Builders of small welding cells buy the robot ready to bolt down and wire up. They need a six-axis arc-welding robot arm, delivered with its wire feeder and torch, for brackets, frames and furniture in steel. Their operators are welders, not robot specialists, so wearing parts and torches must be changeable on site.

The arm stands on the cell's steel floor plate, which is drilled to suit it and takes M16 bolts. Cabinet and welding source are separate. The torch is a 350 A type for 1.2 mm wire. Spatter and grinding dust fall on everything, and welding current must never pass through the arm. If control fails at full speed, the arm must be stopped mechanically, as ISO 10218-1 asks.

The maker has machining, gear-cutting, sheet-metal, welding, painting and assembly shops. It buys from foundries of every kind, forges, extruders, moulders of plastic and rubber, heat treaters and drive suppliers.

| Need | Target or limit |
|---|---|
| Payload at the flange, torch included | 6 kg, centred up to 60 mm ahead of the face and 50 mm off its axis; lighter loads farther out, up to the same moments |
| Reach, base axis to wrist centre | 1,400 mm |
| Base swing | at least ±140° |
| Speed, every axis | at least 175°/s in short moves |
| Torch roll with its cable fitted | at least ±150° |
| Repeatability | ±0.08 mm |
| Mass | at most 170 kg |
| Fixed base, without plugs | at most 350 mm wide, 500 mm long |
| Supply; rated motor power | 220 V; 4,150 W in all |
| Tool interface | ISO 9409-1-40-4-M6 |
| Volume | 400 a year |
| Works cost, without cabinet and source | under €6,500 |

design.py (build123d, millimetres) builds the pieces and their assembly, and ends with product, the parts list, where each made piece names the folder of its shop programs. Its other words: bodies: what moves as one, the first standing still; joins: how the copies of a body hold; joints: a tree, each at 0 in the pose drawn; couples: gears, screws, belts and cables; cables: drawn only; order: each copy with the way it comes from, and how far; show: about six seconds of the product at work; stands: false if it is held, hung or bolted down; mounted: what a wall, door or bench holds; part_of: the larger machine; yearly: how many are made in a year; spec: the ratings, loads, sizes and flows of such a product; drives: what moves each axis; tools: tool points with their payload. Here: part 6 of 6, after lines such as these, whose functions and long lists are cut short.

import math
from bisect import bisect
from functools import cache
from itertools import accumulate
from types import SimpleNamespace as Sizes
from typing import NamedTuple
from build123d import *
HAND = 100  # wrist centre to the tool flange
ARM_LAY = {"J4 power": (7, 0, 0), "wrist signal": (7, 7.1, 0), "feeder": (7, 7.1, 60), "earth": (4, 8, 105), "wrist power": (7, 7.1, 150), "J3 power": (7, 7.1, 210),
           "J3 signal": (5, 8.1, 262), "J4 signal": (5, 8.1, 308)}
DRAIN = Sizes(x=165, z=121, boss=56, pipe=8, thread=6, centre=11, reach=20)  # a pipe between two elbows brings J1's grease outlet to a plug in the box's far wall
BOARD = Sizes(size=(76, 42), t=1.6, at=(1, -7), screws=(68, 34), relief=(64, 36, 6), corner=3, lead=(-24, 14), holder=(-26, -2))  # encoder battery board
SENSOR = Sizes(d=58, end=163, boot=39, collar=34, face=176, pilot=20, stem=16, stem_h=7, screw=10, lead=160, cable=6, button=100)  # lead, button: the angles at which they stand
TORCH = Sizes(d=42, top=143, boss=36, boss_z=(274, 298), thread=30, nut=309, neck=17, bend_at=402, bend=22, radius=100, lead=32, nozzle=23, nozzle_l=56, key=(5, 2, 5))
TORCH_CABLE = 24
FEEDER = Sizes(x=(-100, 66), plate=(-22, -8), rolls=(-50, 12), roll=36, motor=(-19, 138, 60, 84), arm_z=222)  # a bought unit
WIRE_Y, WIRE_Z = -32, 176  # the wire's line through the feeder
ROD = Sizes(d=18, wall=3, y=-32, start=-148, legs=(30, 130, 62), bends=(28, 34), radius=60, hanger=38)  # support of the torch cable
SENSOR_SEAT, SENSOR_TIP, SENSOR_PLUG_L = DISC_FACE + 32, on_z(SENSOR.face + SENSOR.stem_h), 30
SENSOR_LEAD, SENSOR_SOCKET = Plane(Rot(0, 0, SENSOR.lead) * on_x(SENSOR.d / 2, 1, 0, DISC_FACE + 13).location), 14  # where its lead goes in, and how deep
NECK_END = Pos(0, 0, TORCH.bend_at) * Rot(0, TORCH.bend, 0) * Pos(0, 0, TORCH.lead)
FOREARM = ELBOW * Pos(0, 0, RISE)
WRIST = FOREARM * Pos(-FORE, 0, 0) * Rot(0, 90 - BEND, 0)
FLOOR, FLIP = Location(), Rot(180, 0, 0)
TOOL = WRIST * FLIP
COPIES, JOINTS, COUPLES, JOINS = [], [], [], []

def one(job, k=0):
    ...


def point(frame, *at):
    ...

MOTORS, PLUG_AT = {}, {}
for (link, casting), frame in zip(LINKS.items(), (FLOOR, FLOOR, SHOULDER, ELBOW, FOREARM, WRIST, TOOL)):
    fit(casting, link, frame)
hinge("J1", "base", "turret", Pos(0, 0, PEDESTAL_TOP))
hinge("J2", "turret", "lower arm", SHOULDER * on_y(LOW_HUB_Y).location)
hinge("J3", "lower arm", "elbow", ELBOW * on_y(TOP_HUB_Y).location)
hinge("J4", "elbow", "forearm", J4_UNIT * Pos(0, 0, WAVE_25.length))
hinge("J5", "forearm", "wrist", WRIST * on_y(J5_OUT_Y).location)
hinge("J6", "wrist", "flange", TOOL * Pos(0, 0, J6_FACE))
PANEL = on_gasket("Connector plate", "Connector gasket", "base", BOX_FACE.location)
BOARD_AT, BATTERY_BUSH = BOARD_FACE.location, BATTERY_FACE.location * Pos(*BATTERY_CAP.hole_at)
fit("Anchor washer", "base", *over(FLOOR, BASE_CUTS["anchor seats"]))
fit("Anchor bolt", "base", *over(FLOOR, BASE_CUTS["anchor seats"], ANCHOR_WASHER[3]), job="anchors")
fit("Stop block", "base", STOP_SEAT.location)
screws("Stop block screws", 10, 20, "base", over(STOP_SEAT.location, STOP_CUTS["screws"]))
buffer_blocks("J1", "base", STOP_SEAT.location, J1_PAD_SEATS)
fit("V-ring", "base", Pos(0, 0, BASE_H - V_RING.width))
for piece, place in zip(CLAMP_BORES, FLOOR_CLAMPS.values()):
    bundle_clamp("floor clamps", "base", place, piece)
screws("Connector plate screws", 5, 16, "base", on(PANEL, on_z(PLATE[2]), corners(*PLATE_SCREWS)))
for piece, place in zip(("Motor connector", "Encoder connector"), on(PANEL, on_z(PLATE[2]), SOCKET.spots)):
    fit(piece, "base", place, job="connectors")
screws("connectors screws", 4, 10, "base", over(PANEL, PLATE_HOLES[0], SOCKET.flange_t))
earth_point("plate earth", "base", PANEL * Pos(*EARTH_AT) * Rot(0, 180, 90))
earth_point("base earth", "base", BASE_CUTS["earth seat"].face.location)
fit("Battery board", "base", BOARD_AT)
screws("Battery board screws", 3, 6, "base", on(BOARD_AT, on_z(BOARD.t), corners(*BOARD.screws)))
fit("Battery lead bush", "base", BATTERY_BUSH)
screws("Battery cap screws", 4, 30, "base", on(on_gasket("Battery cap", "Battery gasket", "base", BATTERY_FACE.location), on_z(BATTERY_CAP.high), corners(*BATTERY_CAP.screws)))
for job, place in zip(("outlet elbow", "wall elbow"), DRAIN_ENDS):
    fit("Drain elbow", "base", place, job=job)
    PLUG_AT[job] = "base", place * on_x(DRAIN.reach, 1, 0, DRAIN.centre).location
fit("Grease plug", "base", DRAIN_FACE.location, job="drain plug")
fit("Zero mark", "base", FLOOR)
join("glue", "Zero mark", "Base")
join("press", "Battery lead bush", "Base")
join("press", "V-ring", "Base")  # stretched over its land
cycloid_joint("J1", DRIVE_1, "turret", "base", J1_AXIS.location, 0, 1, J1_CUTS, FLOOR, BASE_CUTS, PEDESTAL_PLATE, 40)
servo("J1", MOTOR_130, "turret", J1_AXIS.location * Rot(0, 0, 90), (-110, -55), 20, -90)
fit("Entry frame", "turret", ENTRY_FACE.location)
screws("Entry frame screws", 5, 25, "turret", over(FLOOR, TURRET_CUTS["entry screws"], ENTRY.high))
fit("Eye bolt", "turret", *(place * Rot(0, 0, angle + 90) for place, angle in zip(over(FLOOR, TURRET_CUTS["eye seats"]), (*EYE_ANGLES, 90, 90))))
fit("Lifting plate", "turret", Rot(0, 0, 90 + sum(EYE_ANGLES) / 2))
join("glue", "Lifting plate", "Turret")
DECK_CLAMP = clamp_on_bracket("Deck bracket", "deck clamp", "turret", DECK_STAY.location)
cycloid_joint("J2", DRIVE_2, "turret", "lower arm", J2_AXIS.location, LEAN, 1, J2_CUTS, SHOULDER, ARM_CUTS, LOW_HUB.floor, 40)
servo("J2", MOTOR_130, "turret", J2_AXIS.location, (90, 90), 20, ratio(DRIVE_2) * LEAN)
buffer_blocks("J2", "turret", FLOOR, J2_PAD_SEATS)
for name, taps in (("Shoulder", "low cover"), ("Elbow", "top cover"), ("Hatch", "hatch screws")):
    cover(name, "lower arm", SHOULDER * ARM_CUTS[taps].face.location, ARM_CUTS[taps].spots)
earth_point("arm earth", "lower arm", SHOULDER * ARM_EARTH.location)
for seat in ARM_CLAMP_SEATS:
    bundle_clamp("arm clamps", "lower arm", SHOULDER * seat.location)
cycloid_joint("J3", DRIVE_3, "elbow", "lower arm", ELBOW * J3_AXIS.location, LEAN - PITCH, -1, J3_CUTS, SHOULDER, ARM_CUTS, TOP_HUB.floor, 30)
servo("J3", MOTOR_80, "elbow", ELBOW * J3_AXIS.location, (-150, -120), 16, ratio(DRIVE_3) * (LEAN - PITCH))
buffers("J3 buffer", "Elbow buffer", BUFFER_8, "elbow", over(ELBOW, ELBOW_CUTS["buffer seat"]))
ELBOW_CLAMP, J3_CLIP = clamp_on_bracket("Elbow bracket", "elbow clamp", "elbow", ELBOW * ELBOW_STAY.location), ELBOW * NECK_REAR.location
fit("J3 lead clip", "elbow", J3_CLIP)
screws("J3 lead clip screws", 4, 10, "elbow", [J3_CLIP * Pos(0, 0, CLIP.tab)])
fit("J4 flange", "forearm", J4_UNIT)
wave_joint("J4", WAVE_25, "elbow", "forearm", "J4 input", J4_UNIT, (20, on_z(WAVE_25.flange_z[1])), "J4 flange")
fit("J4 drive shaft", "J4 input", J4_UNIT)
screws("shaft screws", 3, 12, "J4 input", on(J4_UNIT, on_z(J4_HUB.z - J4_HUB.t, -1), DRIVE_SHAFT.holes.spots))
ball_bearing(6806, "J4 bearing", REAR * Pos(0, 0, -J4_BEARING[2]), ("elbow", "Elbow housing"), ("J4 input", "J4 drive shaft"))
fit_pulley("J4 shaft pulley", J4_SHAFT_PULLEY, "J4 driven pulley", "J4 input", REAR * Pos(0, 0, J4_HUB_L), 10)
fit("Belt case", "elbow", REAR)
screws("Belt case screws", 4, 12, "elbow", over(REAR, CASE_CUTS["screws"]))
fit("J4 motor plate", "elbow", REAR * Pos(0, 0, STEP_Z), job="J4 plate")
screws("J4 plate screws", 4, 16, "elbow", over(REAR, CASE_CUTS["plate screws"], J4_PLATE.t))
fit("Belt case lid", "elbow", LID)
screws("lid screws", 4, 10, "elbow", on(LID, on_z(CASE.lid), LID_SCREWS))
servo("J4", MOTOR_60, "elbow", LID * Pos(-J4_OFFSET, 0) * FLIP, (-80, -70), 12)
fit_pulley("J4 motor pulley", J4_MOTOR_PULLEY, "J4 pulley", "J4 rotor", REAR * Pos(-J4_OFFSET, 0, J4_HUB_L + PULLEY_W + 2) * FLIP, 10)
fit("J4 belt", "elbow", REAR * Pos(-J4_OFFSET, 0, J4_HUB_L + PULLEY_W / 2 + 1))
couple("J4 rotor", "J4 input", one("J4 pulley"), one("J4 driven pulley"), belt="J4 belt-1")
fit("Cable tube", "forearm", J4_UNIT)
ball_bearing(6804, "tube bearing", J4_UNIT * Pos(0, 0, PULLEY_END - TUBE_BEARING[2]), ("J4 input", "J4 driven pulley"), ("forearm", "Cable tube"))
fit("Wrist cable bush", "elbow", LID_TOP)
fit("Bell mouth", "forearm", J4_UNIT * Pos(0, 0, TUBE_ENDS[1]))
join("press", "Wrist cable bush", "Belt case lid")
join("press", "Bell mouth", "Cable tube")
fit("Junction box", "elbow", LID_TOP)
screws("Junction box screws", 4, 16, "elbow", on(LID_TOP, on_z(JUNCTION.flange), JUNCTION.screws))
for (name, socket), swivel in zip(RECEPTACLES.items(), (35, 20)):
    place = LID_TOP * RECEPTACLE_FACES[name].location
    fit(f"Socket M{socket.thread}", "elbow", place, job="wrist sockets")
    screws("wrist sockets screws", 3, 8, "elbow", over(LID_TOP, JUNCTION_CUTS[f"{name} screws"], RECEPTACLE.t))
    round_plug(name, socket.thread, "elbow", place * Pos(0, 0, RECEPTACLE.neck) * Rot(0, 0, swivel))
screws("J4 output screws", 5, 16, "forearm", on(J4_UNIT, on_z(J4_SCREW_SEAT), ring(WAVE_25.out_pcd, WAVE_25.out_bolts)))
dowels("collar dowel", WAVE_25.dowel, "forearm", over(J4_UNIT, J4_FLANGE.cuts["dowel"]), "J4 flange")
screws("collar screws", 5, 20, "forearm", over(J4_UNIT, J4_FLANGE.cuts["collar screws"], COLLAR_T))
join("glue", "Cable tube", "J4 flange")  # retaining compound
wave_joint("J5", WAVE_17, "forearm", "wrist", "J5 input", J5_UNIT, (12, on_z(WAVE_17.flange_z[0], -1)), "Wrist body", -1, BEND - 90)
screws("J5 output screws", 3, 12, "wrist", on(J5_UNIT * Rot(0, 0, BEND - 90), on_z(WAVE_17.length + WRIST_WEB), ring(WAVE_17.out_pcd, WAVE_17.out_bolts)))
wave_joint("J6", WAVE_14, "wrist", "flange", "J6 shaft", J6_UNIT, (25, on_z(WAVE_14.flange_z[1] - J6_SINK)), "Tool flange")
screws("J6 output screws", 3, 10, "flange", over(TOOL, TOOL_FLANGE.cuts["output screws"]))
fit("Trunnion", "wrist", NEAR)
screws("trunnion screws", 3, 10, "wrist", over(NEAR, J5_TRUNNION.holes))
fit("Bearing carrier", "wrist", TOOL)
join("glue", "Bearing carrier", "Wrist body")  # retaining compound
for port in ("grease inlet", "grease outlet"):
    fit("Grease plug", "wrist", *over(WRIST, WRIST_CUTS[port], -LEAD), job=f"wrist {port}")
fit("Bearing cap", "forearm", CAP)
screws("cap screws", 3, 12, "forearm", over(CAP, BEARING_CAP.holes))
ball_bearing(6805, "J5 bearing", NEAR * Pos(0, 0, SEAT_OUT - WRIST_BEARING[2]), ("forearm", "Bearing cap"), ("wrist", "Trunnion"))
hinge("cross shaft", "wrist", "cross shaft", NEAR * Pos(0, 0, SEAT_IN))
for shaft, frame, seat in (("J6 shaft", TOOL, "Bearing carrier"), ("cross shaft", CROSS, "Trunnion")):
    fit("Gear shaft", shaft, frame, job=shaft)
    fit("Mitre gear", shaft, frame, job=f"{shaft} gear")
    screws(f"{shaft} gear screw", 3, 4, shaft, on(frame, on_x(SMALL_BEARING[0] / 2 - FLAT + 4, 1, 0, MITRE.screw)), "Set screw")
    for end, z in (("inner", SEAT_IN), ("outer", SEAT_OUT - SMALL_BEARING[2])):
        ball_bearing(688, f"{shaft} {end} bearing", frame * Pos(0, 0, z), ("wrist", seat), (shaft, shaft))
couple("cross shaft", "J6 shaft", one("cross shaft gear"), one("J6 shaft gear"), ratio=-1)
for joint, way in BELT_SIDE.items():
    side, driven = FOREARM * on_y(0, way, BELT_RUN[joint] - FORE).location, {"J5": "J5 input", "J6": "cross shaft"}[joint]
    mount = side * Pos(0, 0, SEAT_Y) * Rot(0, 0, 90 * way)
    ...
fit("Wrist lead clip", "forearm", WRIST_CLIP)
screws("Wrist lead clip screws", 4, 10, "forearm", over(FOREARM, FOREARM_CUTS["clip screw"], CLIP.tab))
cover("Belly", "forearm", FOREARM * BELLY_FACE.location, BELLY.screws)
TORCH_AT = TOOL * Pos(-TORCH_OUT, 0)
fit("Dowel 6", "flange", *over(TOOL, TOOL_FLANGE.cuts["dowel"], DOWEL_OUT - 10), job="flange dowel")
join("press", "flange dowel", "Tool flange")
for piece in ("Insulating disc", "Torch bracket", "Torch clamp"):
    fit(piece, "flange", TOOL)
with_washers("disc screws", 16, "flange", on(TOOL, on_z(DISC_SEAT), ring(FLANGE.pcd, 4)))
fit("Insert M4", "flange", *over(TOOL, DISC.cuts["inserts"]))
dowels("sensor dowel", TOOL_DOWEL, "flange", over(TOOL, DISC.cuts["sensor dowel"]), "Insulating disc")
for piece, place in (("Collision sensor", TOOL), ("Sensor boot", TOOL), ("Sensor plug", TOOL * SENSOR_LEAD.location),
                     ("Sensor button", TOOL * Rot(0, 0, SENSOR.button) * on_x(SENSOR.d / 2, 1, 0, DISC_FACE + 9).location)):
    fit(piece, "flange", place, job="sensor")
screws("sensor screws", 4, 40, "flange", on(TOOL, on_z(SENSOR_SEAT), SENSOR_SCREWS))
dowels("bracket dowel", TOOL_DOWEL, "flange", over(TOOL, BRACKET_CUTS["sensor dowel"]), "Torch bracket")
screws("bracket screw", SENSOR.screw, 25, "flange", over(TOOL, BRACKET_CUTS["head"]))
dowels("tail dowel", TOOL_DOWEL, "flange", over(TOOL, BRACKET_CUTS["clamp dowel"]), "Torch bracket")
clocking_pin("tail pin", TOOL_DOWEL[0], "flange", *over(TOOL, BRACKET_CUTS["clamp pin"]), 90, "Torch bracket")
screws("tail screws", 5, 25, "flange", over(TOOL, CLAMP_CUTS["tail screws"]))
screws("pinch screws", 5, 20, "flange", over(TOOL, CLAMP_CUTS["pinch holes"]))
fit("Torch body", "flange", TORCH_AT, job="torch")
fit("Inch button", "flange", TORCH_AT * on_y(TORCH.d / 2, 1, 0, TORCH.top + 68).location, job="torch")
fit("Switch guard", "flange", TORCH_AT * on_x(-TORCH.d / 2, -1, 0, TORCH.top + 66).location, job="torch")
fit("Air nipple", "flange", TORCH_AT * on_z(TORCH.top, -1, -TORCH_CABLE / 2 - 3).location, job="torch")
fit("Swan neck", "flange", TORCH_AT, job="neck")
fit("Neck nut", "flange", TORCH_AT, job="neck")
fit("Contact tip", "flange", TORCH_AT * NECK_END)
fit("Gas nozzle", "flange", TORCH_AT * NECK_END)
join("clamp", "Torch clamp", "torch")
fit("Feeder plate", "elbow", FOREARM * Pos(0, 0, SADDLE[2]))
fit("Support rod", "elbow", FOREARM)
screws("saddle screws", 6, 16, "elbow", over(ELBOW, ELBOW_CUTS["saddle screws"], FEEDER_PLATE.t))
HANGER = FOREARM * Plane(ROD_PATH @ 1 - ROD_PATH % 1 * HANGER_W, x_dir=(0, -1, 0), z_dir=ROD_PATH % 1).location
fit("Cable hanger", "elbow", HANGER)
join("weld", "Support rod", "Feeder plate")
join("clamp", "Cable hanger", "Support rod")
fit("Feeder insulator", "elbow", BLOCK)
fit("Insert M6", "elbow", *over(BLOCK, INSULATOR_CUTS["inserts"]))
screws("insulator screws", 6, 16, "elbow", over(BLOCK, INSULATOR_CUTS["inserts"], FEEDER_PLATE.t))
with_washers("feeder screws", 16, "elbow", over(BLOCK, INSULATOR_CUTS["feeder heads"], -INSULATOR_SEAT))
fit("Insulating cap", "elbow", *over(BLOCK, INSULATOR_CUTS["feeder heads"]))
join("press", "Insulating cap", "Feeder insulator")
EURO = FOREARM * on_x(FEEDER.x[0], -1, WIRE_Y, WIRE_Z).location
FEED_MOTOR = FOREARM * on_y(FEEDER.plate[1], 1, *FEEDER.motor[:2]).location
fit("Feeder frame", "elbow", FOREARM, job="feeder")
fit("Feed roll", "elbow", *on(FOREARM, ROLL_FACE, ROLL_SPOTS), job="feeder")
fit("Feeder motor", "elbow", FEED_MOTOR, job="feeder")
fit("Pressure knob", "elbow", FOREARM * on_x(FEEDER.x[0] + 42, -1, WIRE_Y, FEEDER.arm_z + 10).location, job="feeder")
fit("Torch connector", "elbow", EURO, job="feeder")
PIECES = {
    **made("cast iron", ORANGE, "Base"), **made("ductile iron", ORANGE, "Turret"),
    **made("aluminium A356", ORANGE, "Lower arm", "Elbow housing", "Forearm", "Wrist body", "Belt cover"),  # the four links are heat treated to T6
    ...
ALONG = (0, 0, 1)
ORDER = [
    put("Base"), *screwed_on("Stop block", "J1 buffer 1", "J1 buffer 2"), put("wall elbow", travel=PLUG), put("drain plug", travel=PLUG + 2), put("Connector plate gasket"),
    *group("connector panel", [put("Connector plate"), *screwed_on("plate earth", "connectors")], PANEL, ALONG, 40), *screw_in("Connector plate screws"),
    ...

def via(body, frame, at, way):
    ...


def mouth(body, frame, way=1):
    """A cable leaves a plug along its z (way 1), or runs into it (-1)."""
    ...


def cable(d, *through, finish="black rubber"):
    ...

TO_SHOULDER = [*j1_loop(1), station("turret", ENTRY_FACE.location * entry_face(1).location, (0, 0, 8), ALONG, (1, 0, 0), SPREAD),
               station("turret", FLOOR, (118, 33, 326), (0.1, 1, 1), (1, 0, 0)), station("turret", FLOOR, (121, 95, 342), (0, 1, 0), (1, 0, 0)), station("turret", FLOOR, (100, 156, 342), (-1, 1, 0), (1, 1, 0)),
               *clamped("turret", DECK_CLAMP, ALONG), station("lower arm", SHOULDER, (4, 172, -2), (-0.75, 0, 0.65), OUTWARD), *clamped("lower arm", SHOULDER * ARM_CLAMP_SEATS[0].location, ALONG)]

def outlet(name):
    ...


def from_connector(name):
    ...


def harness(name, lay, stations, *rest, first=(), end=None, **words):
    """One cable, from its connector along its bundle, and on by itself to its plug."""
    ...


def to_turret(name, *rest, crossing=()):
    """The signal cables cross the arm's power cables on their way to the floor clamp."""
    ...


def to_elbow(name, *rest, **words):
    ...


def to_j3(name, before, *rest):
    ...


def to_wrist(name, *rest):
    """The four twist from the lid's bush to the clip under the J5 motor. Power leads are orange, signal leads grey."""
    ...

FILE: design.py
def feeder_loop(*places):
    """The feeder's own gas hose, and the lead of its valve."""
    return cable(7, *(via("elbow", FOREARM, *place) for place in places))


def tied_under(place, by=(TORCH_CABLE + SENSOR.cable + 1) / 2):
    """Beside a place on the torch cable, on the side toward the wrist."""
    body, at, way = place
    inward = WRIST.position - Vector(at)
    return [body, [round(v, 4) for v in Vector(at) + (inward - Vector(way) * inward.dot(Vector(way))).normalized() * by], way]


# J6 has the bare arm's range. The outside torch cable bears about half a turn each way, and the controller is held to that while it is fitted
TORCH_ARCH = [via("elbow", HANGER, (0, ROD.hanger, 0), ALONG), via("forearm", FOREARM, (-548, 68, 174), (-0.5, 1, -0.2)),
              via("forearm", FOREARM, (-665, 190, 88), (-1, 0, -0.7)), via("flange", FOREARM, (-771, 99, -4), (-0.1, -1, -0.3))]
GREEN_YELLOW = "#8fb82a rubber"
CABLES = [
    to_turret("J1 power", ((101, -54, 336), (-0.9, -1, 0.4))),
    to_turret("J1 signal", ((108, -16, 384), (-0.2, -0.15, 1)), ((62, -46, 434), (-0.85, -0.5, 0.05)), crossing=[((128, -2, 49), (-0.8, -1, -0.1))]),
    to_turret("J2 power", ((83, -48, 330), (-0.8, -1, 0.3)), ((25, -85, 314), (-1, -0.2, -0.2)), ((-36, -98, 321), (-1, -0.4, 0.5))),
    to_turret("J2 signal", ((88, -61, 317), (-0.8, -1, 0)), ((26, -98, 298), (-1, -0.15, 0)), ((-58, -112, 308), (-1, -0.5, 0.4)), crossing=[((106, 14, 42), (-1, -0.8, -0.5))]),
    to_j3("J3 power", [((84, 56, 180), (0, -0.1, -1))]), to_j3("J3 signal", [((92, 56, 180), (0, -0.1, -1))], ((62, -120, 56), (-0.1, -1, -0.2))),
    to_elbow("J4 power"), to_elbow("J4 signal"), to_elbow("wrist power"), to_elbow("wrist signal", ((69, 58, 210), (-0.3, 0.35, -1))),
    to_wrist("J5 power", ((-486, 25, -36), (-1, -0.1, -0.2)), ((-498, 18, -37), (-0.8, -1, 0.2)), ((-498, -2, -29), (0.8, -1, 0.5)), ((-487, -7, -26), (1, 0, 0.1))),
    to_wrist("J5 signal", ((-489, 12, -39), (-0.8, -0.5, 0)), ((-499, -7, -36), (0, -1, 0.4)), ((-491, -20, -29), (1, -0.5, 0.4))), to_wrist("J6 power"), to_wrist("J6 signal"),
    to_elbow("feeder", ((80, -10, 250), (0, -1, 0.2)), ((-14, -58, 336), (-1, 0, 0.2)), ((-128, -56, 290), (-0.5, 0.2, -1)), ((-136, 20, 254), (0.3, 1, 0)),
             ((-70, 112, 278), (1, 0.3, 0.1)), end=("elbow", FEED_MOTOR * Pos(0, 0, FEEDER.motor[3]))),
    harness("earth", ARM_LAY, TO_SHOULDER, end=PLUG_AT["arm earth"], finish=GREEN_YELLOW),
    cable(TORCH_CABLE, mouth("elbow", EURO * Pos(0, 0, 44)), *TORCH_ARCH, mouth("flange", TORCH_AT * Pos(0, 0, TORCH.top))),
    cable(SENSOR.cable, via("elbow", FOREARM, (FEEDER.x[0], sum(FEEDER.plate) / 2, WIRE_Z - 16), (-1, 0, 0)), via("elbow", HANGER, (-13, ROD.hanger - 16, 0), ALONG), *map(tied_under, TORCH_ARCH[1:]),
          via("flange", TORCH_AT, (7, 9, TORCH.top - 40), (0.2, 0.5, 1)), via("flange", TORCH_AT, (24, 22, TORCH.top - 16), (1, 0.4, 0.4)), *(mouth("flange", TOOL * SENSOR_LEAD.offset(z).location, -1) for z in (SENSOR_PLUG_L + 2, -SENSOR_SOCKET))),
    feeder_loop(((-86, -44, 179), (0, -1, 0)), ((-66, -80, 125), (0.1, 0, -1)), ((-113, -83, 84), (-1, 0.2, 0)), ((-162, -40, 106), (0.1, 1, 0.6)),
                ((FEEDER.x[0], -15, 120), (1, 0, 0))),
    feeder_loop(((36, FEEDER.plate[0], 116), (0, -1, 0)), ((3, -59, 101), (-1, -0.2, -0.3)), ((-84, -57, 96), (-1, 0.1, 0)), ((-135, -14, 96), (0.1, 1, 0)), ((FEEDER.x[0], 18, 96), (1, 0, 0))),
    cable(4, outlet("plate earth"), via("base", FLOOR, (219, -21, 80), (-0.1, 0.9, 1)), via("base", FLOOR, (229, -3, 88), (1, 0.8, -0.3)), mouth(*PLUG_AT["plate earth"], -1), finish=GREEN_YELLOW),
    cable(4, *from_connector("base earth"), via("base", FLOOR, (132, 0, 26), (-1, 0, -0.9)), mouth(*PLUG_AT["base earth"], -1), finish=GREEN_YELLOW),
    cable(2, *from_connector("battery")[:-2], *(mouth("base", BATTERY_BUSH * Pos(0, 0, z)) for z in (-14, 8)), via("base", BOARD_AT, (-29.5, 22, 18), (11, -16, 0)),
          *(mouth("base", BOARD_AT * Pos(*BOARD.lead, z), -1) for z in (8, BOARD.t))),
    cable(DRAIN.pipe, mouth(*PLUG_AT["outlet elbow"]), via("base", FLOOR, (102, 22, 104), (1, 0.8, 0)), mouth(*PLUG_AT["wall elbow"], -1), finish="white plastic"),  # J1's grease pipe
]

# ================================================================ the product
# rated = motor x ratio x efficiency: J1 4.8 x 81 x 0.8, J2 4.8 x 121 x 0.8, J3 2.4 x 81 x 0.8, J4 0.64 x 50 x 0.7, J5 0.32 x 80 x 0.65; J6 is held to its reducer's rating
# J2's full speed is 4,000 rpm at its motor, which is rated at 3,000 and may run to 4,500 in short moves; its rated torque holds to 148 degrees a second
DRIVES = {"J1": (310, 900, 202), "J2": (460, 1030, 198), "J3": (155, 460, 198), "J4": (22, 65, 296), "J5": (16, 40, 198), "J6": (7, 23, 247)}  # N m rated and peak, degrees a second
BODIES = list(dict.fromkeys(copy.body for copy in COPIES))

product = {
    "name": "Six-axis arc-welding robot, 6 kg, 1,400 mm",
    "yearly": 400,
    "pieces": PIECES,
    "bodies": {body: [copy.name for copy in COPIES if copy.body == body] for body in BODIES},
    "joins": JOINS,
    "joints": JOINTS,
    "couples": COUPLES,
    "drives": [{"joint": joint, "by": [one(f"{joint} motor", 1), one(f"{joint} motor", -1)], "rated": rated, "peak": peak, "speed": speed, "brake": True, **({"with": "J5"} if joint == "J6" else {})}
               for joint, (rated, peak, speed) in DRIVES.items()],
    "tools": [{"on": "Tool flange-1", "at": point(TOOL, 0, 0, HAND), "payload_kg": 6}],
    # Supply, all from the cabinet, which is left out, through the two connectors at the back of the base. J1 to J4 have a power and a signal cable each; J5 and J6 share one pair as far as the junction box:
    #   motors: one servo drive each, 3 x 220 V; J1 and J2 7.5 A (22 A peak, 2.5 mm2) on the six 40 A poles; J3 4.2 A (13 A, 1 mm2), J4 1.6 A (5 A), J5 and J6 1 A (3 A) on twelve 16 A poles
    #   brakes: 24 V DC, 0.3 to 0.9 A each, from a relay for each axis; two cores of each power cable, on the eight 10 A poles, two of them common returns
    #   encoders: 5 V DC, 0.1 A each, a serial pair to their drive and a back-up pair; six cores of each signal cable, on 36 of the encoder connector's 40 poles
    #   encoder back-up: 3.6 V from the lithium AA cell on the battery board, 0.3 mA in all; by its lead to the encoder connector
    #   wire feeder and gas valve: 24 V DC, 4 A, from the welding source; four 16 A poles and the feeder's cable
    #   collision sensor: 24 V DC, 10 mA, to the safety relay; by its lead, tied along the torch cable to the feeder, then the feeder's cable and two 16 A poles
    #   earth: from the motor connector by wires of their own to the plate, the base and the lower arm, and by a core of each power cable to the motors on turret, elbow and forearm
    #   The stop buttons on cabinet and pendant and the collision sensor open the safety relay, which cuts the drives and lets the brakes close.
    #   Welding current, 350 A, and gas reach the feeder by the source's own hose pack; feeder and torch are insulated from the arm.
    "cables": CABLES,
    "order": ORDER,
    "show": [{"move": {"J1": -35, "J2": -55, "J3": 0, "J4": 20, "J5": 10, "J6": -60}, "seconds": 1.4},
             {"move": {"J1": -35, "J2": -75, "J3": 5, "J4": 20, "J5": 50, "J6": -60}, "seconds": 0.8},
             {"move": {"J1": 35, "J2": -75, "J3": 5, "J4": -20, "J5": 50, "J6": 60}, "seconds": 2.2, "steady": True},
             {"move": {"J1": 0, "J2": 20, "J3": 0, "J4": 0, "J5": 0, "J6": 0}, "seconds": 1.4}, {"move": {"J2": 0}, "seconds": 0.4}],
    "stands": False,
    "mounted": ["Base-1"],
    "part_of": "welding cell with a steel floor plate",
    "spec": {"grams": 150000, "volts": 220, "watts": 4150, "mates": [["Tool flange-1", "PCD 40"]],
             "flows": [{"of": "argon shielding gas", "bar": 0.2, "in": point(TORCH_AT, 0, 0, TORCH.top + 3), "out": point(TORCH_AT * NECK_END, 0, 6, TORCH.nozzle_l - 3), "bore": 1.2}]},
}
